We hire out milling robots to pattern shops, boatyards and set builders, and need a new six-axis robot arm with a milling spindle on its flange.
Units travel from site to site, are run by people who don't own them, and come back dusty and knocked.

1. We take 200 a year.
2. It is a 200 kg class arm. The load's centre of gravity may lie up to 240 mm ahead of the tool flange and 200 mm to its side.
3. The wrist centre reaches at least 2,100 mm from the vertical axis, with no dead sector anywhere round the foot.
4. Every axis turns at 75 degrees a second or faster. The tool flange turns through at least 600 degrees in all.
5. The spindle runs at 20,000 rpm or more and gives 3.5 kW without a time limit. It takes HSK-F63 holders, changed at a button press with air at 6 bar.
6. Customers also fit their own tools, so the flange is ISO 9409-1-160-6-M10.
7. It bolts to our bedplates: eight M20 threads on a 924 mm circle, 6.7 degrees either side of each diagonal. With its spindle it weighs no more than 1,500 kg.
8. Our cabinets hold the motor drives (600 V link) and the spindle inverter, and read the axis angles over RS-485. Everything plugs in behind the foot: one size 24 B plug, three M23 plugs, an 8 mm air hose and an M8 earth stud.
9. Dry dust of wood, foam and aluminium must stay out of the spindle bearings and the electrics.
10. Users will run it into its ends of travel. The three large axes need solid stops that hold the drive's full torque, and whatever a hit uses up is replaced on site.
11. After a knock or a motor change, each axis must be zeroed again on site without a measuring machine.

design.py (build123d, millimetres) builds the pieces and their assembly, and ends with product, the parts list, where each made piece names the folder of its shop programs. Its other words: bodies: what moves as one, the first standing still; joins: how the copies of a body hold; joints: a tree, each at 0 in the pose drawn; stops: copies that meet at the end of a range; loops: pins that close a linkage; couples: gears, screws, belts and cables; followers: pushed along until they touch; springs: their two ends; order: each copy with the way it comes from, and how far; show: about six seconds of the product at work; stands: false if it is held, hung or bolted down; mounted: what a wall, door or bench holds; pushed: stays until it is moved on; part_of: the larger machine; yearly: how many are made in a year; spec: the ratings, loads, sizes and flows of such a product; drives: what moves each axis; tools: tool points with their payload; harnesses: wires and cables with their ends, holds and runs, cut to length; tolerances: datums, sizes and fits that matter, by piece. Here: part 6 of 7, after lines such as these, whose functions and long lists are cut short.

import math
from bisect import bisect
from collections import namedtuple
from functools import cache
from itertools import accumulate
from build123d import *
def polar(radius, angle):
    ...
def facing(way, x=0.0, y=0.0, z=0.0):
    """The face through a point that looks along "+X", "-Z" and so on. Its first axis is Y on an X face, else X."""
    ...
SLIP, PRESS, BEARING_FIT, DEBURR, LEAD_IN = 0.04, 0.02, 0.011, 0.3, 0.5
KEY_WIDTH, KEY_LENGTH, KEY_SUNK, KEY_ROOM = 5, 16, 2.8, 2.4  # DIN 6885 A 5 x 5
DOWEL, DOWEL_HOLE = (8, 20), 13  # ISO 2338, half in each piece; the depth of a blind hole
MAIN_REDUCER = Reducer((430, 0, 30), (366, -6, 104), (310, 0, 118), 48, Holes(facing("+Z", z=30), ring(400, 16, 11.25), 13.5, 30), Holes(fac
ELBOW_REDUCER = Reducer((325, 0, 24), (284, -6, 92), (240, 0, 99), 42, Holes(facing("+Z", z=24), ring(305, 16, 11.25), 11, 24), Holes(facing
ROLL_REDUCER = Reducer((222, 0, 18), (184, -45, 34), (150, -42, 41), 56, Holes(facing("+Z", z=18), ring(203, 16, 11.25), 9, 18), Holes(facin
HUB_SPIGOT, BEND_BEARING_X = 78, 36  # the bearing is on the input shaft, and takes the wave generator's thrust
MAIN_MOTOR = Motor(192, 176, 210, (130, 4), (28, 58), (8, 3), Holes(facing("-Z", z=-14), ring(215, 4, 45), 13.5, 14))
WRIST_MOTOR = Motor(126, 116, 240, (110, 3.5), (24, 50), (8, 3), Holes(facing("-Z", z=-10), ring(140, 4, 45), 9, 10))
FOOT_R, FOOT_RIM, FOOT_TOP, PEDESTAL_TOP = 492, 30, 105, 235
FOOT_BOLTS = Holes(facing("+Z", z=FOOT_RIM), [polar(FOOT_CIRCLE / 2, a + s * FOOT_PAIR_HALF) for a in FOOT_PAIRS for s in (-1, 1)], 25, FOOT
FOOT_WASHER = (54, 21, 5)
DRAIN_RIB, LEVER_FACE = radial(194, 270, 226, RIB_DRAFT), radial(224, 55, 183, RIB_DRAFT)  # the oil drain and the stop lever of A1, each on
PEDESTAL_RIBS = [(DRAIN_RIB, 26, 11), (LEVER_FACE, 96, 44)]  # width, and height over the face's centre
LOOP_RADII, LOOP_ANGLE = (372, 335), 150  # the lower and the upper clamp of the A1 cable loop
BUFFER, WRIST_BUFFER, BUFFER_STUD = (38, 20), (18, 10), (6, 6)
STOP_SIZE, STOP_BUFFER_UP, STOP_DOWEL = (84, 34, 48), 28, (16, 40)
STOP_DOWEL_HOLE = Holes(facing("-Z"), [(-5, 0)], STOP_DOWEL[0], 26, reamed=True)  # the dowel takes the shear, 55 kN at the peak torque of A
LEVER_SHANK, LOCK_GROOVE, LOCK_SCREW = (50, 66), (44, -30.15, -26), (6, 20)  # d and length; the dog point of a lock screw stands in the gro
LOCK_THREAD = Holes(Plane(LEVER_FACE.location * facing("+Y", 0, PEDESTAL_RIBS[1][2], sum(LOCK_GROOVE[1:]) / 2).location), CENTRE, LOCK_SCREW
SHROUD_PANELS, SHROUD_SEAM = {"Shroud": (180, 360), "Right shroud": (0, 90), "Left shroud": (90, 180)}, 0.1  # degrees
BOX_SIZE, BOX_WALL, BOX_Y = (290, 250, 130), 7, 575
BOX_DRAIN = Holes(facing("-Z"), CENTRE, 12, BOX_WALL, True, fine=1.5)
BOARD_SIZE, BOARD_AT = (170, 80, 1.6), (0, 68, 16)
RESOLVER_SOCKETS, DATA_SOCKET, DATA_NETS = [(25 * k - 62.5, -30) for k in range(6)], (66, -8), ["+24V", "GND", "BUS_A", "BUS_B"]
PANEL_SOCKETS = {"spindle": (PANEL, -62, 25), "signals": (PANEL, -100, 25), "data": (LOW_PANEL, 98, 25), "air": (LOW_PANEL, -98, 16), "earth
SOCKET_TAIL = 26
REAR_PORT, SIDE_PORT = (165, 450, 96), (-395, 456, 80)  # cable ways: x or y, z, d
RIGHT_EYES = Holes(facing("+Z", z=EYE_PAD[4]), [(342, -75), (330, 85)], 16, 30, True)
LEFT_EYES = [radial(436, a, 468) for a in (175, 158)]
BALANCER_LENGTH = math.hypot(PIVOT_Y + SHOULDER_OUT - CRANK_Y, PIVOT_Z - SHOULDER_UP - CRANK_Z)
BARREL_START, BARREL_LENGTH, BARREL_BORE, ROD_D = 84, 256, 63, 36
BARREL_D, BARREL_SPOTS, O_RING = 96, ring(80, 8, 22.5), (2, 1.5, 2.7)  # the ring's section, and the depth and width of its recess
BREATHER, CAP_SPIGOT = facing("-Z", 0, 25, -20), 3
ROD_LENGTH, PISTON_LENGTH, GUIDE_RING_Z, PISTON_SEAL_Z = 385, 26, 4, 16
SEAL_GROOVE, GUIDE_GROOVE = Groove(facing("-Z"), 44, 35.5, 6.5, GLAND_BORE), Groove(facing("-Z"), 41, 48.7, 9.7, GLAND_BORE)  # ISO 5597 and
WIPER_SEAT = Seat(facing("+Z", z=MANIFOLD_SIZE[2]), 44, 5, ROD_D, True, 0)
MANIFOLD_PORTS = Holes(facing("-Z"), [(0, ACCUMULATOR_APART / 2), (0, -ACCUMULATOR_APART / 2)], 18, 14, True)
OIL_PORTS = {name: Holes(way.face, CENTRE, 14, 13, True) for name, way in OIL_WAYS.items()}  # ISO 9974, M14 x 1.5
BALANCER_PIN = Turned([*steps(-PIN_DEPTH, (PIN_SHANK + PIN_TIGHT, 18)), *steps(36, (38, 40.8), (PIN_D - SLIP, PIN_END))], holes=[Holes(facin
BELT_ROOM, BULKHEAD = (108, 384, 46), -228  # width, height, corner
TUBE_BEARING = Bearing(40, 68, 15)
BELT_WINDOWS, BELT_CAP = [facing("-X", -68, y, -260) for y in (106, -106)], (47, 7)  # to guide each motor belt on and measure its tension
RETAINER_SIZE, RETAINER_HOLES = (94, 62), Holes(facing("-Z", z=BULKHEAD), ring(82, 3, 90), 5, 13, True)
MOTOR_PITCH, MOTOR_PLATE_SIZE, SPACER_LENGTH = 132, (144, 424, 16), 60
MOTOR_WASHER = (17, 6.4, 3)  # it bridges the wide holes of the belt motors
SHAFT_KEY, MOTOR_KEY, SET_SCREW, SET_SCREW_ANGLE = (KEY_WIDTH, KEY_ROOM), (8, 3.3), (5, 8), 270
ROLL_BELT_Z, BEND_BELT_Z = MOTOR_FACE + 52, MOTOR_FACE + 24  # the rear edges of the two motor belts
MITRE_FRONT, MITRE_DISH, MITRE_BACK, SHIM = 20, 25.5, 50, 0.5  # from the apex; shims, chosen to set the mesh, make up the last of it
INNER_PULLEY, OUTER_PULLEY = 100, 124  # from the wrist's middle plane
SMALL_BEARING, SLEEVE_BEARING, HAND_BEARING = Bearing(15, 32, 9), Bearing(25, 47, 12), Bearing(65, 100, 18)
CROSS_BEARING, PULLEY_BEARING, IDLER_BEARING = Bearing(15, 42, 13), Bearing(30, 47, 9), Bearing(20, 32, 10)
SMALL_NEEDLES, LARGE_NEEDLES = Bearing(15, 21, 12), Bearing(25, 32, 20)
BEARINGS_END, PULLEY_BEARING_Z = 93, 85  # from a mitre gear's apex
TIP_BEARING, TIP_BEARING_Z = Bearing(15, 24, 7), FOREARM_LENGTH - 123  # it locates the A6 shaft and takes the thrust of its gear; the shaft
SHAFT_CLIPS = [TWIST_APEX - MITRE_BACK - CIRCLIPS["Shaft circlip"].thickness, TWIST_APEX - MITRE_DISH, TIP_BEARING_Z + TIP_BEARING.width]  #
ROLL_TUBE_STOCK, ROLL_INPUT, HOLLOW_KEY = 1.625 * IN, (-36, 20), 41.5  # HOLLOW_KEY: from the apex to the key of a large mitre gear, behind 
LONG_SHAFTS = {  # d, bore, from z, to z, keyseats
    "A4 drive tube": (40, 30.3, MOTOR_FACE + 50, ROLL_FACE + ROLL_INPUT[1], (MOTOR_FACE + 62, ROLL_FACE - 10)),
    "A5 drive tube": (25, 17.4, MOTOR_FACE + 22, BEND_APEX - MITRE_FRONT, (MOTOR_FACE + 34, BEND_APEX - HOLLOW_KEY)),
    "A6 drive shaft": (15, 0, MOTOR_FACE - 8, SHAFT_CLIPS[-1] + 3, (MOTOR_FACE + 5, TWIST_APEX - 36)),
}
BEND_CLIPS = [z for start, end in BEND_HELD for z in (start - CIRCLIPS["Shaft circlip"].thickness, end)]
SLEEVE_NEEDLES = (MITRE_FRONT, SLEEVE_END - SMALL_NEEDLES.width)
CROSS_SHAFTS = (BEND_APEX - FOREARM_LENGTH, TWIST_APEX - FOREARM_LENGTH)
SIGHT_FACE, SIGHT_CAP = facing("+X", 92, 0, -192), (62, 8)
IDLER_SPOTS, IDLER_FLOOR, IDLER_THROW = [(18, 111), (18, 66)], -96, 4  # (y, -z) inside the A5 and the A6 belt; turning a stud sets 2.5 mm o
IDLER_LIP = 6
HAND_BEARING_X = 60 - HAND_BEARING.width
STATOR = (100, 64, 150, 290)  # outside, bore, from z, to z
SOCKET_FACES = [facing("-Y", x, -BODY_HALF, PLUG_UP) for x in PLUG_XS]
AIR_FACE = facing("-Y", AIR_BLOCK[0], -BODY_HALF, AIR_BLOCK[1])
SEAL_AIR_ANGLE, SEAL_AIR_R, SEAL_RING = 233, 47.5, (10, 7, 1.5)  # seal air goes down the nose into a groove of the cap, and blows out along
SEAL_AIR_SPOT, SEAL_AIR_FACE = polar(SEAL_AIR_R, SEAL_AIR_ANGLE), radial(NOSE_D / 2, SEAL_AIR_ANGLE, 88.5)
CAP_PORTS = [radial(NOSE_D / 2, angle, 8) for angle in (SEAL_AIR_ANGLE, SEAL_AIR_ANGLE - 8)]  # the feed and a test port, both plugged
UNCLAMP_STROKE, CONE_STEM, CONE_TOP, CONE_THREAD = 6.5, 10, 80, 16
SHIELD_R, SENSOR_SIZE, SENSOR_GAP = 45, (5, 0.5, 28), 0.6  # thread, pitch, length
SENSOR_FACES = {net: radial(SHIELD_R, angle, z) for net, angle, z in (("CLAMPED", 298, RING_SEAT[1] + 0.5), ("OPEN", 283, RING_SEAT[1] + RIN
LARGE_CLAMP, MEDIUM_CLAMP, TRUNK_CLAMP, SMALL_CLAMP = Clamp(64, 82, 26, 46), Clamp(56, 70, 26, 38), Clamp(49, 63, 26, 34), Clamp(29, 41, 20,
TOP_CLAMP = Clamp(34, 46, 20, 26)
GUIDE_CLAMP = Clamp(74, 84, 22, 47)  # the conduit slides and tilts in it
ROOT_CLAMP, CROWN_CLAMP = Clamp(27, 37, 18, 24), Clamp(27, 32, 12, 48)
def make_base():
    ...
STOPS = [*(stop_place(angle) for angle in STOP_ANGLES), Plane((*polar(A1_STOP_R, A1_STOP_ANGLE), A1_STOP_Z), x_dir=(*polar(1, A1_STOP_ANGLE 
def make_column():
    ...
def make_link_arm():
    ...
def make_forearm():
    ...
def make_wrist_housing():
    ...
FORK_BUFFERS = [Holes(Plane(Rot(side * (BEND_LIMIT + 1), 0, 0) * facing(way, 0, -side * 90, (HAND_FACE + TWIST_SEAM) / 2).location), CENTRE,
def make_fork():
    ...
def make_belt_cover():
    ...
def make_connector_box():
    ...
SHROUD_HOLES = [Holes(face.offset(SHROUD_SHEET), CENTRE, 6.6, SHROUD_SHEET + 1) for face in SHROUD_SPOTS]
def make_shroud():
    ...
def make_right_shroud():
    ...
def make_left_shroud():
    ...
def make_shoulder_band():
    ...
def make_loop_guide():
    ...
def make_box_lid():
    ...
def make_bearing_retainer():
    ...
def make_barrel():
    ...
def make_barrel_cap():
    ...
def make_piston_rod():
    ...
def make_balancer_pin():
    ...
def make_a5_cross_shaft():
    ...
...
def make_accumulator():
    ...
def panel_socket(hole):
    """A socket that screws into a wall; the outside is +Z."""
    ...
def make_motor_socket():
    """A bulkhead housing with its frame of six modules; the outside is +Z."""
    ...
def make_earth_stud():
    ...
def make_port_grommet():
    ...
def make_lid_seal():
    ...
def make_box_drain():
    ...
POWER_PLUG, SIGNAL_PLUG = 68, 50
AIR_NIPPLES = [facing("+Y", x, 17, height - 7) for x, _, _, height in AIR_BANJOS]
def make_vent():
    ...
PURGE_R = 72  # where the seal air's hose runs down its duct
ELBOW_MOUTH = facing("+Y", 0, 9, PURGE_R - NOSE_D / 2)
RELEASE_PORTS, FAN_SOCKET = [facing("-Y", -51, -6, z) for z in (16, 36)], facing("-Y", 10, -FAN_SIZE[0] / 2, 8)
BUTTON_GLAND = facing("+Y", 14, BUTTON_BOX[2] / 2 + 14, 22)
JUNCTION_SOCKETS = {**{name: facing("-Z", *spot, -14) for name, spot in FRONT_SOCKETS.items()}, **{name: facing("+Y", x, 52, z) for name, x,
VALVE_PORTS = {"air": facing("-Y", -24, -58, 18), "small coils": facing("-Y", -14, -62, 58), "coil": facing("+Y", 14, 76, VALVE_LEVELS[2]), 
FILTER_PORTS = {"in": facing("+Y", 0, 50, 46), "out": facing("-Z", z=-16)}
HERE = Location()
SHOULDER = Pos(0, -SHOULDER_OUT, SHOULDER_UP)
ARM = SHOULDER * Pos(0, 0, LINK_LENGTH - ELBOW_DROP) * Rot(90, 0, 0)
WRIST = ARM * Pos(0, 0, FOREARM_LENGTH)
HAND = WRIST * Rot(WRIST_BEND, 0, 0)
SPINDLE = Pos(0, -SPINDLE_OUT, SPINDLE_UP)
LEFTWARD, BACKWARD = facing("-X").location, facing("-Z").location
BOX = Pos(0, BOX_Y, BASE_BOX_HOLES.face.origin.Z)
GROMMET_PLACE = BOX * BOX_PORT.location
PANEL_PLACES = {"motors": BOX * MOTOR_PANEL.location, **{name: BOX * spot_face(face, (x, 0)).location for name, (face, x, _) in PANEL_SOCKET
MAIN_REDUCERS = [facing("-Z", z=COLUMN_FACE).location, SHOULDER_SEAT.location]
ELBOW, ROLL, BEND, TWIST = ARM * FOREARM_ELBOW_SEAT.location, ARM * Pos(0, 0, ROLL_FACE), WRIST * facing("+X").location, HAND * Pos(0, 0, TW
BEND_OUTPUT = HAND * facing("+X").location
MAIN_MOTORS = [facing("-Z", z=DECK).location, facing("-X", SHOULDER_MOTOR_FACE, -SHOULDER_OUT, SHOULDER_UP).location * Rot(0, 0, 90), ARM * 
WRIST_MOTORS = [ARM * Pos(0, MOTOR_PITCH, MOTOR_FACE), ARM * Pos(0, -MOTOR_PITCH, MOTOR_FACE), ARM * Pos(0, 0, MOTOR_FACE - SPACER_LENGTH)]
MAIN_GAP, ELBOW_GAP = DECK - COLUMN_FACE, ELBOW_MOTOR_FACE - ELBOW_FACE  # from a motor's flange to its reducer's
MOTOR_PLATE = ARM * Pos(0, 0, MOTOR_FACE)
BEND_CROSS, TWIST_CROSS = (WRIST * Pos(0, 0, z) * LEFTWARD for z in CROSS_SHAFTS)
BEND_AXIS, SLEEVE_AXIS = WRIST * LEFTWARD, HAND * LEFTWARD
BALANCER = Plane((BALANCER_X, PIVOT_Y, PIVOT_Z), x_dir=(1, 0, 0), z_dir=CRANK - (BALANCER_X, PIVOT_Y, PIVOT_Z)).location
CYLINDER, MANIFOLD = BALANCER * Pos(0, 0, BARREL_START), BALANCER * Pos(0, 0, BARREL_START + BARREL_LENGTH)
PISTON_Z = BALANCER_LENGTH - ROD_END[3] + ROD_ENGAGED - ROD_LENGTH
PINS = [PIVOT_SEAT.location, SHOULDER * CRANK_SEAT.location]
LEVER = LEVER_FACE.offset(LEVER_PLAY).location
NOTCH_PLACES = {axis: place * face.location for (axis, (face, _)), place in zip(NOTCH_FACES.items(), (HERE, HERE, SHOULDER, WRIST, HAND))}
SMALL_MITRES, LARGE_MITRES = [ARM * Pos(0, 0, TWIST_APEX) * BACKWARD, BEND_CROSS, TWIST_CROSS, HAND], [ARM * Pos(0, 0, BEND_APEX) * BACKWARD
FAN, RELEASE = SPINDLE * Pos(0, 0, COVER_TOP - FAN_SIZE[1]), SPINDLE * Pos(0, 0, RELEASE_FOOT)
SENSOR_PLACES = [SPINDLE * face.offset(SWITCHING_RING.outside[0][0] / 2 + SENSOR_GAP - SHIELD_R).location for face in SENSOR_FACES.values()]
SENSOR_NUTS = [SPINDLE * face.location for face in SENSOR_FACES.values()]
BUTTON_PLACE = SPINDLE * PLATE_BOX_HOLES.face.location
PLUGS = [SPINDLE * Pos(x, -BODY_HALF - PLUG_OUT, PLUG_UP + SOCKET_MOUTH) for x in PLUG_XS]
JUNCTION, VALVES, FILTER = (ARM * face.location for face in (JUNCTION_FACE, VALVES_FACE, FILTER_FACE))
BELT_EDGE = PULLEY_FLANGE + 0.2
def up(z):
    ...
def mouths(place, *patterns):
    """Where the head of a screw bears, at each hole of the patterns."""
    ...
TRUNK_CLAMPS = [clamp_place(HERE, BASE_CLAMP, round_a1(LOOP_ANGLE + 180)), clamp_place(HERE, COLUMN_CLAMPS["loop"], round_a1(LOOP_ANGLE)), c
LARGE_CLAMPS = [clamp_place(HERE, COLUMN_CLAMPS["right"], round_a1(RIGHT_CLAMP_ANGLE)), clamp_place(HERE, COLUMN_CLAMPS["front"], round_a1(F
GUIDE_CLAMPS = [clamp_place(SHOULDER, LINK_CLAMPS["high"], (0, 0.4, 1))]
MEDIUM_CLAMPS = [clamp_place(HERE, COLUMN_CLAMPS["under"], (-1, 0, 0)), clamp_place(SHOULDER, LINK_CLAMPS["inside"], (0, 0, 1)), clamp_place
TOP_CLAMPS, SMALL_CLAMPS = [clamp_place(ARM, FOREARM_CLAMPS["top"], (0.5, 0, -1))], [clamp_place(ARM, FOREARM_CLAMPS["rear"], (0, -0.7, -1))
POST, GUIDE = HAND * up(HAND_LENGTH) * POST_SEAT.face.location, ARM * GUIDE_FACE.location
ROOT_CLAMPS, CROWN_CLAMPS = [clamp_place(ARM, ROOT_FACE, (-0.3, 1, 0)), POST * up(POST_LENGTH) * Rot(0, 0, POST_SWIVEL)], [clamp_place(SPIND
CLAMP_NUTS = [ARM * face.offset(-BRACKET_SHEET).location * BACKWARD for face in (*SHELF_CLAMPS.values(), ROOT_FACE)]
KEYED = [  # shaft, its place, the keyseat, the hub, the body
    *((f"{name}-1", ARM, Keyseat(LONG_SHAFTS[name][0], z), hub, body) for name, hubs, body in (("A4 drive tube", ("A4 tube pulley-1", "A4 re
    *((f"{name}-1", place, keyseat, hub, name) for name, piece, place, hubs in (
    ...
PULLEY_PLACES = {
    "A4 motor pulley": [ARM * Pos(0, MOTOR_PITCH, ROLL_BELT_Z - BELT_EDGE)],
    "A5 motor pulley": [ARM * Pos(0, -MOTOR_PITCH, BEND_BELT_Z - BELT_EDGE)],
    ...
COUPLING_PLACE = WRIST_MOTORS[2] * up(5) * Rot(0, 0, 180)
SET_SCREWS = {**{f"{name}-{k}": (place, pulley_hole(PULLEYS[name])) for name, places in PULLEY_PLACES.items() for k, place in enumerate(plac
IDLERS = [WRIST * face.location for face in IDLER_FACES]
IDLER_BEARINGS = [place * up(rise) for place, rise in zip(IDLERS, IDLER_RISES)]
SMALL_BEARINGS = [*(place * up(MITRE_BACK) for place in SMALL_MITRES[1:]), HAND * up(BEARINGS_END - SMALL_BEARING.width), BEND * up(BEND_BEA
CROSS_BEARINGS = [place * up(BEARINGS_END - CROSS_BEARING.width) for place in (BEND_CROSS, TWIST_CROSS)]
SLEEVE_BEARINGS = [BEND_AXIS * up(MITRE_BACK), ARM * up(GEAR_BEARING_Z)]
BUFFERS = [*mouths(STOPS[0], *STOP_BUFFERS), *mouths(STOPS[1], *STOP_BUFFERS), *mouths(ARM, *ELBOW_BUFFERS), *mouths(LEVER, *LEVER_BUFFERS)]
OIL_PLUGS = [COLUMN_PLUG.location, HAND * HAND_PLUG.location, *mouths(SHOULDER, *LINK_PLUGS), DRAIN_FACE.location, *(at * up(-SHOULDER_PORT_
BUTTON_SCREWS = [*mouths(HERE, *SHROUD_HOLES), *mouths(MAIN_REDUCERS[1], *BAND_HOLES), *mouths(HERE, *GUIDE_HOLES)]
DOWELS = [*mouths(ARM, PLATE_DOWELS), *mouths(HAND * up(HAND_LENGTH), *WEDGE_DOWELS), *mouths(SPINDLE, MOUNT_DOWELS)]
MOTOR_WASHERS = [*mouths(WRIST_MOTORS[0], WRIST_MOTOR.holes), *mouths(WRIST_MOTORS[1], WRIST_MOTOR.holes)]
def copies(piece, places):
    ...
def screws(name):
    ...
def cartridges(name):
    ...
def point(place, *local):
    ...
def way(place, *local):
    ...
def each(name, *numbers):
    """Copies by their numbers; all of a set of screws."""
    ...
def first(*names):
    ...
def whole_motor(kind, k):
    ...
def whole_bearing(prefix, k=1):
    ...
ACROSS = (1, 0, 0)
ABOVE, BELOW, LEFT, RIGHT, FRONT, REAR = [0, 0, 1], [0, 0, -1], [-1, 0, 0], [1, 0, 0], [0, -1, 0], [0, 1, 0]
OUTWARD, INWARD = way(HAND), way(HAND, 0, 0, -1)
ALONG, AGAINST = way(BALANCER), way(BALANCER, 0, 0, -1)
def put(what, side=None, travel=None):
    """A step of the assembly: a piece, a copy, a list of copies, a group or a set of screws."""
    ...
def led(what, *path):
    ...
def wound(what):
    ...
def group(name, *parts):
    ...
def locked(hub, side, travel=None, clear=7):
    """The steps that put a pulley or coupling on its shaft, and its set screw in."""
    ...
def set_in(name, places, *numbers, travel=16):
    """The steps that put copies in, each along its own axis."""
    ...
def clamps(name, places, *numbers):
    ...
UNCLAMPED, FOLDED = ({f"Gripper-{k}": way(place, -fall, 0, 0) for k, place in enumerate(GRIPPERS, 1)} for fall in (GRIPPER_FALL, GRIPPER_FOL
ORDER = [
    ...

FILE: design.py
    led("Key-1", [8, 0, 0], [0, 90, 0]),
    *locked("A4 tube pulley-1", REAR, 100),
    put("Motor belt-1", REAR, 100),
    led("Key-3", [8, 0, 0], [0, 60, 0]),
    *locked("A5 tube pulley-1", REAR, 70),
    put("Motor belt-2", REAR, 70),
    put("Key-5", RIGHT, 90),
    put("Motor plate", REAR, 90),
    put("Motor plate screw", REAR),
    group("A4 motor", put(whole_motor("Wrist", 1)), *locked("A4 motor pulley-1", FRONT, 60, 30)),
    group("A5 motor", put(whole_motor("Wrist", 2)), *locked("A5 motor pulley-1", FRONT, 60, 30)),
    put("@A4 motor", REAR, 90),
    put("@A5 motor", REAR, 70),
    put(each("Motor washer", *range(1, 9)), REAR),
    put("Wrist motor screw", REAR),
    put(each("Belt room cap", 1, 2), LEFT, 16),
    group("A6 motor", put(whole_motor("Wrist", 3)), *locked("Coupling-1", FRONT, 60)),
    put("Motor spacer", REAR, 260),
    put("@A6 motor", REAR, 250),
    put("A6 motor screw", REAR),
    put("Balancer pin-1", LEFT, 80),
    group("piston", put("Piston rod"), put("Piston seal", AGAINST), wound("Guide ring")),
    group("barrel cap", put("Barrel cap"), put("Breather", AGAINST)),
    group("manifold", put("Manifold"), put("Rod seal", AGAINST), wound("Rod guide ring"), put("Rod wiper", ALONG), *(put(name, way(MANIFOLD * port.face.location)) for name, port in OIL_PORTS.items())),

    group("balancer", put("Barrel"), put("@piston", ALONG, 260), put("@barrel cap", AGAINST), put("Barrel cap screw", AGAINST), put("Barrel seal", ALONG, 140), put("@manifold", ALONG, 160), put("Manifold screw", ALONG), put(each("Accumulator", 1, 2), AGAINST), put("Rod end-1", AGAINST), put("Rod end-2", ALONG)),
    put("@balancer", LEFT, 30),
    put(each("Pin washer", 1, 2), LEFT),
    put(first("Rear pin screw", "Front pin screw"), LEFT, 165),
    group("drawbar", put("Drawbar"), put("Switching ring", ABOVE)),
    group("spindle shaft", put("Spindle shaft"), put(whole_bearing("Front", 1), ABOVE, 350), put(first("Inner spacer", "Outer spacer"), ABOVE, 340), put(whole_bearing("Front", 2), ABOVE, 320), put("Front ring nut", ABOVE, 300), put("Balancing ring-1", ABOVE, 220), put("Spindle rotor", ABOVE, 220), put("Balancing ring-2", ABOVE, 70), put(whole_bearing("Rear", 1), ABOVE, 50), put(whole_bearing("Rear", 2), ABOVE), put("Rear ring nut", ABOVE), put("Disc springs", ABOVE, 275), put("@drawbar", ABOVE, 310), *(led(name, fold, [0, 0, -60]) for name, fold in FOLDED.items()), {**put("Garter spring", BELOW), "aside": FOLDED}, put("Clamping cone", BELOW, 85)),
    group("lid", put("Spindle lid"), put("Fan", BELOW), put("Fan screw", BELOW)),
    group(
        "spindle",
        put("Spindle body"),
        put("Spindle stator", ABOVE, 200),
        put(each("Dowel", 7, 8), REAR),
        put("Wire sleeve", FRONT),
        put(each("Spindle socket", 1, 2), FRONT),
        *(led(each("Socket flange screw", *numbers), [0, -8.2, 0], [0, 0, rise], [0, -40, 0]) for numbers, rise in (((1, 2, 5, 6), 24), ((3, 4, 7, 8), -16))),  # beside the sockets' barrels, with a ball-ended key
        put("Spindle nose", BELOW),
        put("Nose screw", BELOW),
        put("@spindle shaft", BELOW, 380),
        group("nose cap", put("Nose cap"), put("Cap seal", ABOVE), *set_in("Cap plug", [face.location for face in CAP_PORTS], 1, 2)),
        put("@nose cap", BELOW),
        put("Nose cap screw", BELOW),
        put("Wave spring", ABOVE),
        put("Rear shield", ABOVE, 60),
        put("Shield screw", ABOVE),
        *set_in("Sensor", SENSOR_PLACES, 1, 2, 3, travel=26),
        *set_in("Sensor nut", SENSOR_NUTS, 1, 2, 3, travel=10),
        put(first("Release cylinder", "Release piston"), ABOVE),
        put("Release screw", ABOVE),
        put("Rear cover", ABOVE, 100),
        put("Seal air elbow", way(SEAL_AIR_FACE.location)),
        put("Air block", FRONT),
        put("Air block screw", FRONT),
        put("@lid", ABOVE),
        put(each("Tie rod", 1, 2, 3, 4), ABOVE, 150),
        put(each("Tie rod nut", 1, 2, 3, 4), ABOVE),
    ),
    group("adapter", put("Adapter wedge"), *set_in("Dowel", DOWELS, 3, 4, 5, 6), put("Adapter disc", INWARD), put("Disc screw", INWARD)),
    put("@adapter", OUTWARD),
    put("Flange screw", OUTWARD),
    group("adapter plate", put("Adapter plate"), put("Spindle bolt", REAR)),  # the bolts wait in the wedge's step, and are tightened from above
    put("@adapter plate", FRONT),
    put("Wedge screw", FRONT),
    put("@spindle", FRONT),
    put("Spindle screw", REAR),
    put(first("Button box", "Stop button", "Release button"), RIGHT, 60),
    put("Button box screw", RIGHT),
    put("Button lid screw", RIGHT),
    {**put(first("Tool holder", "Collet", "Collet nut"), BELOW), "aside": {**UNCLAMPED, **dict.fromkeys(first("Drawbar", "Switching ring", "Clamping cone"), [0, 0, 0.5 - UNCLAMP_STROKE])}},  # the release cylinder pushes the drawbar down against its springs for it
    put("Cutter", BELOW),
    put("Conduit bracket", LEFT),
    put("Bracket screw", LEFT),
    group("valve plate", put("Valve plate"), put("Junction box", REAR), put("Junction box screw", REAR), *clamps("Root", ROOT_CLAMPS, 1), put("Clamp nut-3", FRONT, 12), put("Guide bush", FRONT), put("Guide bush nut", REAR)),
    put("@valve plate", RIGHT),
    put("Valve plate screw", RIGHT),
    put("Valve block", FRONT),
    put(first("Air filter", "Regulator head"), FRONT, 220),
    put("Unit screw", FRONT, 220),
    *clamps("Large", LARGE_CLAMPS, 1, 2, 3, 4),
    *clamps("Guide", GUIDE_CLAMPS, 1),
    *clamps("Medium", MEDIUM_CLAMPS, 1, 3),
    *clamps("Top", TOP_CLAMPS, 1),
    *clamps("Small", SMALL_CLAMPS, 1),
    *set_in("Clamp nut", CLAMP_NUTS, 1, 2, travel=12),
    put("Clamp post", way(POST)),
    *clamps("Root", ROOT_CLAMPS, 2),
    *clamps("Crown", CROWN_CLAMPS, 1),
    group("connector box", put("Connector box"), put("Port grommet", FRONT), put("Box drain", BELOW)),
    put("@connector box", REAR),
    put("Box foot screw", ABOVE),
    led("Resolver board", [0, 0, 10], [0, -12, 0], [0, 0, 120]),
    put("Board screw", ABOVE),
    put("Motor socket", REAR),
    put("Socket screw", REAR),
    put(["Earth stud-1", *each("Panel socket", 1, 2, 3), "Air inlet-1"], REAR),
    put(first("Power plug", "Signal plug"), ABOVE),
    put("Lid seal", ABOVE),
    put("Box lid", ABOVE),
    put("Box lid screw", ABOVE),
    *(put(name, side, 500) for name, side in zip(SHROUD_PANELS, (FRONT, RIGHT, LEFT))),
    *set_in("Button screw", BUTTON_SCREWS, *range(1, len(SHROUD_HOLES) + 1)),
]


# ======== Wiring. The cabinet stands apart; all that it supplies enters at the five sockets behind the base.
# Motor socket: a drive for each axis on a 600 V link (A1 to A3 14 A, 36 A peak; A4 to A6 7.5 A, 20 A peak), and six brake outputs of 24 V, 1.1 A.
# Data socket: 24 V, 0.3 A to the resolver board, fused on it with 750 mA, and its RS-485 pair. The board feeds and reads the six resolvers.
# Spindle socket: the inverter, 380 V, 10 A and 15 A in short cuts, by way of the junction box on the forearm.
# Signal socket: 24 V, 1 A for the fan and the sensors, three valve outputs of 24 V, 0.1 A, the inputs of the thermal switch, the three spindle
#     sensors and the release button, and both channels of the stop button, which open the drives' contactors and the inverter's enable.
# Air inlet: 6 bar through the filter to three valves, for tool release, the blast that cleans the taper, and the seal air that keeps dust out of the bearings.
# Earth: a core to each motor and to the spindle, and the cell's bonding conductor on the earth stud. Fuses and contactors are the cabinet's.
SPINDLE_AMPS = 10
PHASES = [("U", "black"), ("V", "brown"), ("W", "grey")]
COLOURS = ["white", "brown", "green", "yellow", "grey", "pink", "blue", "red", "black", "violet", "grey-pink", "red-blue", "white-green", "brown-green"]  # DIN 47100
SPINDLE_NETS, BUTTON_NETS, VALVE_NETS = ["24V", "0V", "THERMAL", *SENSOR_FACES], ["24V", "RELEASE", "STOP1_OUT", "STOP1_IN", "STOP2_OUT", "STOP2_IN"], ["0V", "VALVE1", "VALVE2", "VALVE3"]
TOOL_NETS = [*SPINDLE_NETS, *BUTTON_NETS[1:], *VALVE_NETS[1:]]
AXIS_MOTORS = [(f"{kind} motor stator-{k}", [place * mouth.location for mouth in motor_sockets(motor)], mm2, d, amps) for kind, motor, places, mm2, d, amps in (("Main", MAIN_MOTOR, MAIN_MOTORS, 4, 15, 14), ("Wrist", WRIST_MOTOR, WRIST_MOTORS, 1.5, 11.5, 7.5)) for k, place in enumerate(places, 1)]


def end(on, by, place, **more):
    return {"on": on, "by": by, "at": point(place), "out": way(place), **more}


def panel_end(name, socket, by):
    return end("Connector box-1", by, PANEL_PLACES[name] * up(-SOCKET_TAIL) * BACKWARD, drawn=socket, fitted_in_place=True)


def held(name, places, clamp, k):
    return {"by": f"{name} clamp-{k}", "at": point(places[k - 1], 0, 0, clamp.height), "along": way(places[k - 1], *ACROSS)}


def on_arm(*spots):
    return [point(ARM, *spot) for spot in spots]


def in_spindle(*spots):
    return [point(SPINDLE, *spot) for spot in spots]


def power_cores(name, amps, first_pin=1, brake=False):
    cores = [*((f"{name}_{phase}", colour, amps) for phase, colour in PHASES), ("PE", "green-yellow", 0), *[(f"{name}_BRAKE", "red 0.75 mm2", 1.1), (f"{name}_BRAKE_0V", "white 0.75 mm2", 1.1)] * brake]
    return [[net, str(first_pin + k), str(k + 1), colour, load] for k, (net, colour, load) in enumerate(cores)]


def signal_cable(start, finish, nets, d, colour="grey"):
    cores = [[net, str(pin), str(pin), core, 0.6 if net in ("24V", "0V") else 0.1] for pin, (net, core) in enumerate(zip(nets, COLOURS), 1)]
    return {"kind": f"{len(nets)}x0.25 screened twisted-pair robot cable, {colour}", "d": d, "from": start, "to": finish, "cores": cores}


def spindle_cable(start, finish):
    return {"kind": "4x4 screened high-flex robot cable, orange", "d": 15, "from": start, "to": finish, "cores": power_cores("SPINDLE", SPINDLE_AMPS)}


def hose(start, finish, d, colour="blue"):
    return {"kind": f"PU hose {d}x{d - 2}, {colour}", "d": d, "from": start, "to": finish}


TRUNK = {  # inside the base, the shoulder and the link
    "name": "Trunk",
    "after": "Air inlet-1",
    "ends": {
        "motors": {**panel_end("motors", "Motor socket-1", "heavy-duty 36"), "amps": 16, "mm2": 4},
        "spindle": panel_end("spindle", "Panel socket-1", "M23 4"),
        "signals": panel_end("signals", "Panel socket-2", "M23 17"),
        "air": end("Air inlet-1", "fitting", PANEL_PLACES["air"] * up(-SOCKET_TAIL) * BACKWARD),
        **{f"board{axis}": {"board": "Resolver board-1", "ref": f"J{axis}", "keyed": "numbered sleeves"} for axis in range(1, 7)},
        **{f"{name}{axis}": end(motor, by, mouth, fitted_in_place=True, keyed="power and signal inserts, numbered sleeves") for axis, (motor, mouths_, *_) in enumerate(AXIS_MOTORS, 1) for name, by, mouth in zip(("motor", "resolver"), ("M23 6", "M23 12"), mouths_)},
        **{name: end("Junction box-1", by, JUNCTION * JUNCTION_SOCKETS[name].location, fitted_in_place=True) for name, by in (("power in", "M23 4"), ("signals in", "M23 17"))},
        "filter": end("Air filter-1", "fitting", FILTER * FILTER_PORTS["in"].location),
    },
    "holds": {
        "port": {"by": "Port grommet-1", "at": point(GROMMET_PLACE, 0, 0, -5), "along": FRONT},
        **{name: held("Trunk", TRUNK_CLAMPS, TRUNK_CLAMP, k) for k, name in enumerate(("trough", "loop", "deck"), 1)},
        **{name: held("Medium", MEDIUM_CLAMPS, MEDIUM_CLAMP, k) for k, name in enumerate(("under", "inside", "inner"), 1)},
        **{name: held("Large", LARGE_CLAMPS, LARGE_CLAMP, k) for k, name in enumerate(("right", "front", "low", "outer"), 1)},
        "top": held("Top", TOP_CLAMPS, TOP_CLAMP, 1),
        "rear": held("Small", SMALL_CLAMPS, SMALL_CLAMP, 1),
        "housing": {"at": [REAR_PORT[0], -60, REAR_PORT[1]], "along": FRONT},
        "side": {"at": [60, *SIDE_PORT[:2]], "along": LEFT},
    },
    "runs": [
        {"via": ["motors", 225, "port"], "cover": "ties"},
        *([name, length, "port"] for name, length in (("spindle", 230), ("signals", 255), ("air", 250), *((f"board{axis}", length) for axis, length in enumerate((205, 195, 190, 190, 195, 205), 1)))),
        {"via": ["port", 490, [-30, 350, 165], [-170, 300, 105], "trough"], "cover": "ties"},
        {"via": ["trough", 1900, *([*polar(radius, LOOP_ANGLE + turn), z] for radius, turn, z in ((380, 35, 54), (385, 67, 52), (385, 101, 54), (375, 124, 80), (345, 137, 185), (326, 126, 298), (328, 101, 324), (333, 67, 326), (335, 35, 324))), "loop"], "cover": "sleeve"},  # it rolls between the shroud and the loop guide, from the trough's floor to the skirt; its power cables are high-flex types for 6 diameters, 90 mm
        {"via": ["loop", 450, [-205, 258, 330], [-90, 295, 380], "deck"], "cover": "ties"},
        ["deck", 310, [160, 270, 440], [150, 180, 445], "motor1"],
        ["deck", 335, [160, 270, 460], [160, 170, 470], "resolver1"],
        {"via": ["deck", 430, [160, 260, 435], [180, 170, 440], "housing", 400, [170, -280, 445], "side"], "cover": "sleeve"},
        ["housing", 305, "motor2"],
        ["housing", 300, "resolver2"],
        {"via": ["side", 141, "under", 690, [-197, -405, 478], [-296, -410, 523], [-333, -410, 608], [-325, -405, 710], "inside", 1365, [-290, -340, 1300], [-255, -300, 1600], [-285, -315, 1750], [-320, -410, 1830], [-310, -530, 1885], point(MEDIUM_CLAMPS[2], -80, 0, 40), "inner"], "cover": "conduit 42"},
        {"via": ["inner", 335, *on_arm((-105, 156, 312), (-50, 180, 265), (-10, 200, 185)), "top", 350, *on_arm((85, 225, -30), (115, 205, -130)), "rear"], "cover": "ties"},
        *(["top", length, *on_arm((x, 235, -20)), name] for name, length, x in (("motor3", 300, 100), ("resolver3", 325, 144))),
        *(["rear", length, name] for name, length in (("motor4", 230), ("motor5", 405), ("motor6", 340), ("resolver4", 230), ("resolver5", 365), ("resolver6", 320))),
        {"via": ["deck", 450, [250, 300, 420], [380, 215, 398], "right"], "cover": "sleeve"},
        {"via": ["right", 865, *([*polar(radius, angle), 390] for radius, angle in ((448, -12), (455, -38), (474, -60), (484, -78))), "front", 1015, [-152, -465, 372], [-263, -460, 346], [-378, -452, 347], [-466, -448, 420], [-504, -442, 540], [-490, -436, 688], "low", 1470, [-440, -450, 1300], *(point(GUIDE_CLAMPS[0], x, 0, GUIDE_CLAMP.height) for x in (-30, 30)), [-450, -365, 1740], [-455, -400, 1870], [-415, -510, 1930], [-340, -620, 1915], point(LARGE_CLAMPS[3], -90, 0, 50), "outer"], "cover": "conduit 48"},
        ["outer", 475, *on_arm((-60, 152, 404), (40, 150, 395), (145, 135, 335)), "power in"],
        ["outer", 510, *on_arm((-60, 152, 416), (50, 160, 405), (170, 140, 335)), "signals in"],
        ["outer", 560, *on_arm((-60, 152, 380), (40, 145, 345), (125, 110, 270), (152, 20, 215)), "filter"],
    ],
    "cables": [
        *({"kind": f"4x{mm2} screened high-flex robot cable with brake pair, black", "d": d, "from": "motors", "to": f"motor{axis}", "cores": power_cores(f"A{axis}", amps, 6 * axis - 5, True)} for axis, (*_, mm2, d, amps) in enumerate(AXIS_MOTORS, 1)),
        *(signal_cable(f"board{axis}", f"resolver{axis}", resolver_nets(axis), 6.1, "black") for axis in range(1, 7)),
        spindle_cable("spindle", "power in"),
        signal_cable("signals", "signals in", TOOL_NETS, 8.4),
        hose("air", "filter", 8, "black"),
    ],
}


def jumper(name, after, start, finish, cable, length, *lead):
    """A harness of one cable, from "a" to "b"."""
    return {"name": name, "after": after, "ends": {"a": start, "b": finish}, "runs": [["a", length, *lead, "b"]], "cables": [cable]}


# From its root clamp the spindle's bundle lies in a reserve loop over the elbow, slides through the guide bush, and hangs on the right as far as the adapter.
# The wrist draws the loop in as it turns, and the loop's own spring takes the slack back.
RESERVE_LOOP = [(90, 280, 120), (20, 495, -45), (40, 565, -305), (165, 500, -520), (270, 375, -385), (260, 250, -100)]
HANGING_LOOP = [[254, -640, 1901], [258, -731, 1806], [258, -790, 1698], [244, -884, 1597], [214, -1027, 1530], [181, -1200, 1511], [151, -1380, 1518]]
DRESS = {
    "name": "Spindle bundle",
    "ends": {
        **{name: end("Junction box-1", by, JUNCTION * JUNCTION_SOCKETS[name].location, keyed="green and grey cables, marked sockets") for name, by in (("power out", "M23 4"), ("signals out", "M12 8"), ("buttons", "M12 8"))},
        **{f"valve{k}": end("Valve block-1", "fitting", VALVES * VALVE_PORTS[f"hose {k}"].location) for k in (1, 2, 3)},
        "power": end("Spindle socket-1", "M23 4", PLUGS[0] * up(POWER_PLUG), drawn="Power plug-1"),
        "signals": end("Spindle socket-2", "M23 12", PLUGS[1] * up(SIGNAL_PLUG), drawn="Signal plug-1"),
        "station": end("Button box-1", "lead", BUTTON_PLACE * BUTTON_GLAND.location),
        **{f"nipple{k}": end("Air block-1", "fitting", SPINDLE * AIR_FACE.location * nipple.location) for k, nipple in enumerate(AIR_NIPPLES, 1)},
    },
    "holds": {"root": held("Root", ROOT_CLAMPS, ROOT_CLAMP, 1), "adapter": held("Root", ROOT_CLAMPS, ROOT_CLAMP, 2), "crown": held("Crown", CROWN_CLAMPS, CROWN_CLAMP, 1)},
    "runs": [
        *([name, length, *on_arm(*spots), "root"] for name, length, spots in (("power out", 365, [(205, -85, 130)]), ("signals out", 285, [(188, -45, 132)]), ("buttons", 270, [(175, -32, 132)]), *((f"valve{k}", 405 + 15 * k, [(300, -72, 150 + 6 * k), (260, -62, 108), (165, -20, 112)]) for k in (1, 2, 3)))),
        {"via": ["root", 3100, *on_arm(*RESERVE_LOOP), *(point(GUIDE, 0, -0.2 * z, z) for z in (-30, 30)), *HANGING_LOOP, point(ROOT_CLAMPS[1], -80, 0, 26), "adapter"], "cover": "spiral"},
        {"via": ["adapter", 290, [106, -1580, 1700], [84, -1572, 1770], [70, -1600, 1835], "crown"], "cover": "spiral"},
        ["crown", 175, [15, -1738, 1825], "power"],
        ["crown", 188, [36, -1740, 1825], "signals"],
        *(["crown", length, [-5, -1730, 1835], f"nipple{k}"] for k, length in enumerate((193, 188, 193), 1)),
        ["crown", 390, [42, -1742, 1818], [72, -1755, 1740], [80, -1700, 1704], [82, -1626, 1680], "station"],
    ],
    "cables": [spindle_cable("power out", "power"), signal_cable("signals out", "signals", SPINDLE_NETS, 8, "green"), signal_cable("buttons", "station", BUTTON_NETS, 6.1), *(hose(f"valve{k}", f"nipple{k}", 6) for k in (1, 2, 3))],
}
WINDING = {
    "name": "Spindle winding",
    "after": "Spindle socket-2",
    "ends": {"socket": end("Spindle body-1", "M23 4", SPINDLE * SOCKET_FACES[0].offset(-8).location * BACKWARD, drawn="Spindle socket-1", fitted_in_place=True), "stator": end("Spindle stator-1", "lead", SPINDLE * Pos(-42, 0, STATOR[3]), row=REAR)},
    "runs": [["socket", 92, *in_spindle((-14, -42, 310), (-34, -24, 309)), "stator"]],
    "wires": [[net, f"socket.{pin}", f"stator.{pin}", f"2.5 mm2 PTFE 600 V {colour}", amps] for net, pin, _, colour, amps in power_cores("SPINDLE", SPINDLE_AMPS)],
}
SENSOR_PLUGS = {net: point(SPINDLE, x, -57, 381) for net, x in zip(SENSOR_FACES, (22, 11, 0))}


def sensor_plug(net, out, **more):
    return {"by": "PicoBlade 3", "at": SENSOR_PLUGS[net], "out": out, "row": RIGHT, "body": "tool", "keyed": "marked sleeves", **more}


def sensor_lead(net, k, length):
    """A sensor's own lead, plugged so that the sensor can be renewed."""
    return {
        "name": f"{net.title()} sensor lead",
        "after": "Release screw-4",
        "ends": {"sensor": end(f"Sensor-{k}", "lead", SENSOR_PLACES[k - 1] * up(SENSOR_SIZE[2]), row=ABOVE, pitch=1.1), "plug": sensor_plug(net, BELOW, mates=f"Spindle sensors.{net}")},
        "runs": [["sensor", length, "plug"]],
        "wires": [[name, f"sensor.{pin}", f"plug.{pin}", f"AWG28 PTFE {colour}", 0.1] for pin, (name, colour) in enumerate((("24V", "brown"), ("0V", "blue"), (net, "black")), 1)],
    }


SENSORS = {
    "name": "Spindle sensors",
    "after": "Release screw-4",
    "ends": {
        "socket": end("Spindle body-1", "M23 12", SPINDLE * SOCKET_FACES[1].offset(-8).location * BACKWARD, drawn="Spindle socket-2", fitted_in_place=True),
        "thermal": end("Spindle stator-1", "lead", SPINDLE * Pos(42, 0, STATOR[3]), row=REAR),
        **{net: sensor_plug(net, ABOVE, mates=f"{net.title()} sensor lead.plug", fitted_in_place=True) for net in SENSOR_FACES},
        **{net: {"by": "splice", "at": point(SPINDLE, 8, -57, z), "along": LEFT, "body": "tool"} for net, z in (("24V", 402), ("0V", 408))},
        "fan": end("Fan-1", "JST PH 2", FAN * FAN_SOCKET.location, row=RIGHT, fitted_in_place=True),
    },
    "holds": {"fork": {"at": point(SPINDLE, 34, -53, 398), "along": LEFT}},
    "runs": [
        ["thermal", 80, *in_spindle((36, -20, 304)), "socket", 135, *in_spindle((28, -32, 312), (31, -26, 322), (39, -33, 342), (45, -42, 385)), "fork", 55, *in_spindle((24, -58, 418)), "fan"],
        *([name, length, "fork"] for name, length in zip((*SENSOR_FACES, "24V", "0V"), (21, 32, 45, 28, 30))),
    ],
    "wires": [
        [net, start, finish, f"AWG26 PTFE {COLOURS[SPINDLE_NETS.index(net)]}", amps]
        for net, start, finish, amps in (
            ("24V", "socket.1", "thermal.1", 0.1),
            ("THERMAL", "socket.3", "thermal.2", 0.1),
            *((net, start, finish, amps) for pin, net in enumerate(SPINDLE_NETS[:2], 1) for start, finish, amps in ((f"socket.{pin}", f"{net}.1", 0.5), *((f"{net}.1", f"{load}.{pin}", 0.35 if load == "fan" else 0.05) for load in ("fan", *SENSOR_FACES)))),
            *((net, f"socket.{SPINDLE_NETS.index(net) + 1}", f"{net}.3", 0.1) for net in SENSOR_FACES),
        )
    ],
}
HARNESSES = [
    WINDING,
    SENSORS,
    *(sensor_lead(net, k, length) for k, (net, length) in enumerate(zip(SENSOR_FACES, (24, 27, 33)), 1)),
    *(jumper(name, "Air block-1", end("Air block-1", "lead", SPINDLE * AIR_FACE.location * Pos(0, rise, -8) * BACKWARD), end("Release cylinder-1", "fitting", RELEASE * port.location), hose("a", "b", 4), length) for name, rise, port, length in zip(("Release hose", "Cleaning hose"), (-2.5, 2.5), RELEASE_PORTS, (64, 72))),
    jumper("Purge hose", "Air block-1", end("Air block-1", "lead", SPINDLE * AIR_FACE.location * Pos(-4, 0, -8) * BACKWARD), end("Seal air elbow-1", "fitting", SPINDLE * SEAL_AIR_FACE.location * ELBOW_MOUTH.location), hose("a", "b", 4), 315, *in_spindle((-36, -46, 364), *((*polar(PURGE_R, SEAL_AIR_ANGLE), z) for z in (325, 250, 180, 115)))),
    TRUNK,
    jumper("Data link", "Air inlet-1", {"board": "Resolver board-1", "ref": "J7"}, panel_end("data", "Panel socket-3", "M23 12"), signal_cable("a", "b", DATA_NETS, 5), 215, [75, 585, 185]),
    jumper("Valve lead", "Small clamp-1", end("Junction box-1", "M8 3", JUNCTION * JUNCTION_SOCKETS["valve"].location), end("Valve block-1", "M8 3", VALVES * VALVE_PORTS["coil"].location), signal_cable("a", "b", VALVE_NETS[:2], 5, "dark red"), 115, *on_arm((244, 100, 236))),
    jumper("Small valves lead", "Small clamp-1", end("Junction box-1", "M8 4", JUNCTION * JUNCTION_SOCKETS["small valves"].location), end("Valve block-1", "M8 4", VALVES * VALVE_PORTS["small coils"].location), signal_cable("a", "b", [VALVE_NETS[0], *VALVE_NETS[2:]], 5, "black"), 485, *on_arm((150, -40, 104), (105, -120, 108), (100, -195, 125), (155, -245, 165), (208, -205, 205))),
    jumper("Valve hose", "Small clamp-1", end("Air filter-1", "fitting", FILTER * FILTER_PORTS["out"].location), end("Valve block-1", "fitting", VALVES * VALVE_PORTS["air"].location), hose("a", "b", 8, "black"), 295, *on_arm((125, -125, 98), (112, -170, 112), (150, -195, 148), (195, -165, 172))),
    DRESS,
]


if __name__ == "__main__":
    assembly = Compound(children=[
        HERE * make_base(),  # Base-1
        *copies(tube(*FOOT_WASHER[:2], 0, FOOT_WASHER[2]), mouths(HERE, FOOT_BOLTS)),  # Floor washer
        *copies(hex_bolt(20, FOOT_RIM + FOOT_WASHER[2]), mouths(up(FOOT_WASHER[2]), FOOT_BOLTS)),  # Floor bolt
        HERE * make_shroud(),  # Shroud-1
        HERE * make_right_shroud(),  # Right shroud-1
        HERE * make_left_shroud(),  # Left shroud-1
        LEVER * make_stop_lever(),  # Stop lever-1
        LEVER_FACE.location * make_lever_pin(),  # Lever pin-1
        LOCK_THREAD.face.offset(LOCK_GROOVE[0] / 2 - PEDESTAL_RIBS[1][2]).location * make_lock_screw(),  # Lock screw-1
        *copies(make_button_screw(), BUTTON_SCREWS),  # Button screw
        BOX * make_connector_box(),  # Connector box-1
        BOX * make_lid_seal(),  # Lid seal-1
        BOX * BOX_DRAIN.face.location * make_box_drain(),  # Box drain-1
        BOX * up(BOX_SIZE[2]) * make_box_lid(),  # Box lid-1
        GROMMET_PLACE * make_port_grommet(),  # Port grommet-1
        BOX * Pos(BOARD_AT) * make_resolver_board(),  # Resolver board-1
        PANEL_PLACES["motors"] * make_motor_socket(),  # Motor socket-1
        *screws("Socket screw"),  # Socket screw
        PANEL_PLACES["earth"] * make_earth_stud(),  # Earth stud-1
        *copies(panel_socket(PANEL_SOCKETS["data"][2]), [PANEL_PLACES[name] for name in ("spindle", "signals", "data")]),  # Panel socket
        PANEL_PLACES["air"] * panel_socket(PANEL_SOCKETS["air"][2]),  # Air inlet-1
        HERE * make_column(),  # Column-1

        *copies(reducer_case(MAIN_REDUCER, holes=BAND_THREADS), MAIN_REDUCERS),  # Main reducer case
        *copies(reducer_carrier(MAIN_REDUCER), MAIN_REDUCERS),  # Main reducer carrier
        *copies(input_gear(MAIN_REDUCER, MAIN_GAP, INPUT_HOLE), MAIN_MOTORS[:2]),  # Main reducer input
        *copies(motor_housing(MAIN_MOTOR), MAIN_MOTORS),  # Main motor stator
        *copies(motor_rotor(MAIN_MOTOR), MAIN_MOTORS),  # Main motor rotor
        *copies(motor_brake(MAIN_MOTOR), MAIN_MOTORS),  # Main motor brake
        *copies(motor_resolver(MAIN_MOTOR), MAIN_MOTORS),  # Main motor resolver
        MAIN_REDUCERS[1] * make_shoulder_band(),  # Shoulder band-1
        HERE * make_loop_guide(),  # Loop guide-1
        *copies(make_stop_block(), STOPS),  # Stop block
        *copies(dowel(*STOP_DOWEL), [mouths(place, STOP_DOWEL_HOLE)[0] * up(-STOP_DOWEL[1] / 2) for place in STOPS]),  # Stop dowel
        *copies(dowel(*DOWEL), [place * up(-DOWEL[1] / 2) for place in DOWELS]),  # Dowel
        *copies(buffer(*BUFFER), BUFFERS),  # Buffer
        *copies(buffer(*WRIST_BUFFER), mouths(WRIST, *FORK_BUFFERS)),  # Wrist buffer
        *copies(make_lifting_eye(), [*mouths(HERE, RIGHT_EYES), *(face.location * Rot(0, 0, 90) for face in LEFT_EYES)]),  # Lifting eye
        *cartridges("Gauge cartridge"),  # Gauge cartridge
        *cartridges("Long gauge cartridge"),  # Long gauge cartridge
        *cartridges("Elbow gauge cartridge"),  # Elbow gauge cartridge
        NOTCH_PLACES["A1"] * make_a1_gauge_post(),  # A1 gauge post-1
        NOTCH_PLACES["A2"] * make_a2_gauge_post(),  # A2 gauge post-1
        *copies(make_gauge_notch(), [NOTCH_PLACES[axis] for axis in ("A3", "A4", "A5")]),  # Gauge notch
        HAND * make_gauge_holder(),  # Gauge holder-1
        *copies(make_screw_plug(), OIL_PLUGS),  # Oil plug
        SHOULDER * make_link_arm(),  # Link arm-1
        *copies(make_balancer_pin(), PINS),  # Balancer pin
        *copies(tube(37, 13, 0, 3), [mouths(pin, *BALANCER_PIN.holes)[0] for pin in PINS]),  # Pin washer
        *copies(make_rod_end(), [BALANCER, BALANCER * up(BALANCER_LENGTH) * BACKWARD]),  # Rod end
        CYLINDER * make_barrel(),  # Barrel-1
        CYLINDER * make_barrel_cap(),  # Barrel cap-1
        BALANCER * up(PISTON_Z) * make_piston_rod(),  # Piston rod-1
        BALANCER * up(PISTON_Z + PISTON_SEAL_Z) * tube(BARREL_BORE + 0.7, 58.2, 0.5, 3.5),  # Piston seal-1
        BALANCER * up(PISTON_Z + GUIDE_RING_Z) * tube(BARREL_BORE - SLIP, 58, 0.2, 5.8),  # Guide ring-1
        MANIFOLD * up(-O_RING[1]) * tube(BARREL_BORE + 2 * O_RING[0], BARREL_BORE, 0, O_RING[0]),  # Barrel seal-1
        CYLINDER * BREATHER.location * make_vent(),  # Breather-1
        MANIFOLD * make_manifold(),  # Manifold-1
        MANIFOLD * up(SEAL_GROOVE.depth) * tube(SEAL_GROOVE.d, ROD_D - 1.2, -6, 0),  # Rod seal-1
        MANIFOLD * up(GUIDE_GROOVE.depth) * tube(GUIDE_GROOVE.d, ROD_D + SLIP, -9.6, -0.1),  # Rod guide ring-1
        MANIFOLD * WIPER_SEAT.face.location * tube(WIPER_SEAT.d + 0.2, ROD_D - 0.6, -WIPER_SEAT.depth, 0),  # Rod wiper-1
        MANIFOLD * OIL_PORTS["Bleed valve"].face.location * oil_fitting("Bleed valve"),  # Bleed valve-1
        MANIFOLD * OIL_PORTS["Filling coupling"].face.location * oil_fitting("Filling coupling"),  # Filling coupling-1
        MANIFOLD * OIL_PORTS["Pressure gauge"].face.location * oil_fitting("Pressure gauge"),  # Pressure gauge-1
        MANIFOLD * OIL_PORTS["Burst disc"].face.location * oil_fitting("Burst disc"),  # Burst disc-1
        *copies(make_accumulator(), mouths(MANIFOLD, MANIFOLD_PORTS)),  # Accumulator
        ARM * make_forearm(),  # Forearm-1
        ELBOW * reducer_case(ELBOW_REDUCER),  # A3 reducer case-1
        ELBOW * reducer_carrier(ELBOW_REDUCER),  # A3 reducer carrier-1
        MAIN_MOTORS[2] * input_gear(ELBOW_REDUCER, ELBOW_GAP, ELBOW_INPUT_HOLE),  # A3 reducer input-1
        ELBOW * tube(62.2, ELBOW_REDUCER.bore - 0.7, -16, -8),  # A3 shaft seal-1
        MOTOR_PLATE * make_motor_plate(),  # Motor plate-1
        MOTOR_PLATE * make_motor_spacer(),  # Motor spacer-1
        *copies(motor_housing(WRIST_MOTOR), WRIST_MOTORS),  # Wrist motor stator
        *copies(motor_rotor(WRIST_MOTOR), [*WRIST_MOTORS[:2], WRIST_MOTORS[2] * Rot(0, 0, 180)]),  # Wrist motor rotor
        *copies(motor_brake(WRIST_MOTOR), WRIST_MOTORS),  # Wrist motor brake
        *copies(motor_resolver(WRIST_MOTOR), WRIST_MOTORS),  # Wrist motor resolver
        *copies(make_a4_motor_pulley(), PULLEY_PLACES["A4 motor pulley"]),  # A4 motor pulley
        *copies(make_a5_motor_pulley(), PULLEY_PLACES["A5 motor pulley"]),  # A5 motor pulley
        *copies(make_a4_tube_pulley(), PULLEY_PLACES["A4 tube pulley"]),  # A4 tube pulley
        *copies(make_a5_tube_pulley(), PULLEY_PLACES["A5 tube pulley"]),  # A5 tube pulley
        *copies(belt(32, MOTOR_PITCH), [ARM * up(ROLL_BELT_Z), ARM * Pos(0, -MOTOR_PITCH, BEND_BELT_Z)]),  # Motor belt
        COUPLING_PLACE * make_coupling(),  # Coupling-1
        *copies(set_screw(*SET_SCREW), [place * hole.face.offset(SET_SCREW[1] + LEAD_IN - hole.depth).location for place, hole in SET_SCREWS.values()]),  # Set screw
        ARM * make_a4_drive_tube(),  # A4 drive tube-1
        ARM * make_a5_drive_tube(),  # A5 drive tube-1
        ARM * make_a6_drive_shaft(),  # A6 drive shaft-1
        ARM * steady_bush("A4 tube bush"),  # A4 tube bush-1
        ARM * steady_bush("A5 tube bush"),  # A5 tube bush-1
        ARM * up(BULKHEAD) * inner_ring(TUBE_BEARING),  # Tube bearing inner-1
        ARM * up(BULKHEAD) * outer_ring(TUBE_BEARING),  # Tube bearing outer-1
        ARM * RETAINER_HOLES.face.location * make_bearing_retainer(),  # Bearing retainer-1
        *copies(tube(BELT_CAP[0] + PRESS, 0, 1 - BELT_CAP[1], 1), [ARM * face.location for face in BELT_WINDOWS]),  # Belt room cap
        *copies(tube(*MOTOR_WASHER[:2], 0, MOTOR_WASHER[2]), MOTOR_WASHERS),  # Motor washer
        ARM * make_bearing_cup(),  # Bearing cup-1
        ARM * up(LONG_SHAFTS["A4 drive tube"][2]) * needle_bearing(LARGE_NEEDLES),  # Large needle bearing-1
        *copies(needle_bearing(SMALL_NEEDLES), [LARGE_MITRES[0] * up(MITRE_FRONT), *(SLEEVE_AXIS * up(z) for z in SLEEVE_NEEDLES)]),  # Small needle bearing
        *copies(make_key(), [place * facing("+X", d / 2 - KEY_SUNK, 0, z).location for _, place, (d, z), *_ in KEYED]),  # Key
        ARM * make_wrist_housing(),  # Wrist housing-1
        ROLL * reducer_case(ROLL_REDUCER),  # A4 reducer case-1
        ROLL * reducer_carrier(ROLL_REDUCER),  # A4 reducer carrier-1
        ROLL * input_sleeve(ROLL_REDUCER, 40, *ROLL_INPUT),  # A4 reducer input-1
        WRIST * make_fork(),  # Fork-1
        WRIST * make_belt_cover(),  # Belt cover-1
        WRIST * SIGHT_FACE.location * tube(SIGHT_CAP[0] + PRESS, 0, 2 - SIGHT_CAP[1], 2),  # Gear room cap-1
        *copies(make_small_mitre_gear(), SMALL_MITRES),  # Small mitre gear
        *copies(make_large_mitre_gear(), LARGE_MITRES),  # Large mitre gear
        *copies(tube(20, 15.1, MITRE_BACK - SHIM, MITRE_BACK), SMALL_MITRES),  # Small shim
        *copies(tube(31, 25.1, MITRE_BACK - SHIM, MITRE_BACK), LARGE_MITRES),  # Large shim
        *copies(circlip("Shaft circlip"), [*(ARM * up(z) for z in SHAFT_CLIPS), *(BEND_AXIS * up(z) for z in BEND_CLIPS)]),  # Shaft circlip
        BEND_CROSS * make_a5_cross_shaft(),  # A5 cross shaft-1
        TWIST_CROSS * make_a6_cross_shaft(),  # A6 cross shaft-1
        HAND * make_a6_input_shaft(),  # A6 input shaft-1
        BEND_AXIS * make_a5_input_shaft(),  # A5 input shaft-1
        SLEEVE_AXIS * make_a6_sleeve(),  # A6 sleeve-1
        *copies(inner_ring(SMALL_BEARING), SMALL_BEARINGS),  # Gear bearing inner
        *copies(outer_ring(SMALL_BEARING), SMALL_BEARINGS),  # Gear bearing outer
        *copies(inner_ring(CROSS_BEARING), CROSS_BEARINGS),  # Cross bearing inner
        *copies(outer_ring(CROSS_BEARING), CROSS_BEARINGS),  # Cross bearing outer
        *copies(circlip("Large circlip"), [place * up(CROSS_BEARING.width) for place in CROSS_BEARINGS]),  # Large circlip
        BEND_AXIS * up(PULLEY_BEARING_Z) * inner_ring(PULLEY_BEARING),  # Pulley bearing inner-1
        BEND_AXIS * up(PULLEY_BEARING_Z) * outer_ring(PULLEY_BEARING),  # Pulley bearing outer-1
        *copies(inner_ring(SLEEVE_BEARING), SLEEVE_BEARINGS),  # Sleeve bearing inner
        *copies(outer_ring(SLEEVE_BEARING), SLEEVE_BEARINGS),  # Sleeve bearing outer
        *copies(make_wrist_pulley(), PULLEY_PLACES["Wrist pulley"]),  # Wrist pulley
        *copies(make_sleeve_pulley(), PULLEY_PLACES["Sleeve pulley"]),  # Sleeve pulley
        BEND_AXIS * up(OUTER_PULLEY + BELT_EDGE) * wrist_belt(-CROSS_SHAFTS[0], IDLER_SPOTS[0]),  # A5 belt-1
        BEND_AXIS * up(INNER_PULLEY + BELT_EDGE) * wrist_belt(-CROSS_SHAFTS[1], IDLER_SPOTS[1]),  # A6 belt-1
        IDLERS[0] * make_long_idler_stud(),  # Long idler stud-1
        IDLERS[1] * make_short_idler_stud(),  # Short idler stud-1
        *copies(make_idler(), [place * up(-IDLER_LIP) for place in IDLER_BEARINGS]),  # Idler
        *copies(inner_ring(IDLER_BEARING), IDLER_BEARINGS),  # Idler bearing inner
        *copies(outer_ring(IDLER_BEARING), IDLER_BEARINGS),  # Idler bearing outer
        *copies(circlip("Circlip"), [*(place * up(IDLER_BEARING.width) for place in IDLER_BEARINGS), BEND_OUTPUT * up(BEND_BEARING_X + SMALL_BEARING.width)]),  # Circlip
        *copies(circlip("Stud circlip"), [place * up(IDLER_BEARING.width) for place in IDLER_BEARINGS]),  # Stud circlip
        *screws("Long idler screw"),  # Long idler screw
        *screws("Short idler screw"),  # Short idler screw
        ARM * up(TIP_BEARING_Z) * inner_ring(TIP_BEARING),  # Tip bearing inner-1
        ARM * up(TIP_BEARING_Z) * outer_ring(TIP_BEARING),  # Tip bearing outer-1
        BEND_AXIS * make_trunnion(),  # Trunnion-1
        BEND_AXIS * up(HAND_BEARING_X) * inner_ring(HAND_BEARING),  # Hand bearing inner-1
        BEND_AXIS * up(HAND_BEARING_X) * outer_ring(HAND_BEARING),  # Hand bearing outer-1
        BEND * make_gear_sleeve(),  # Gear sleeve-1
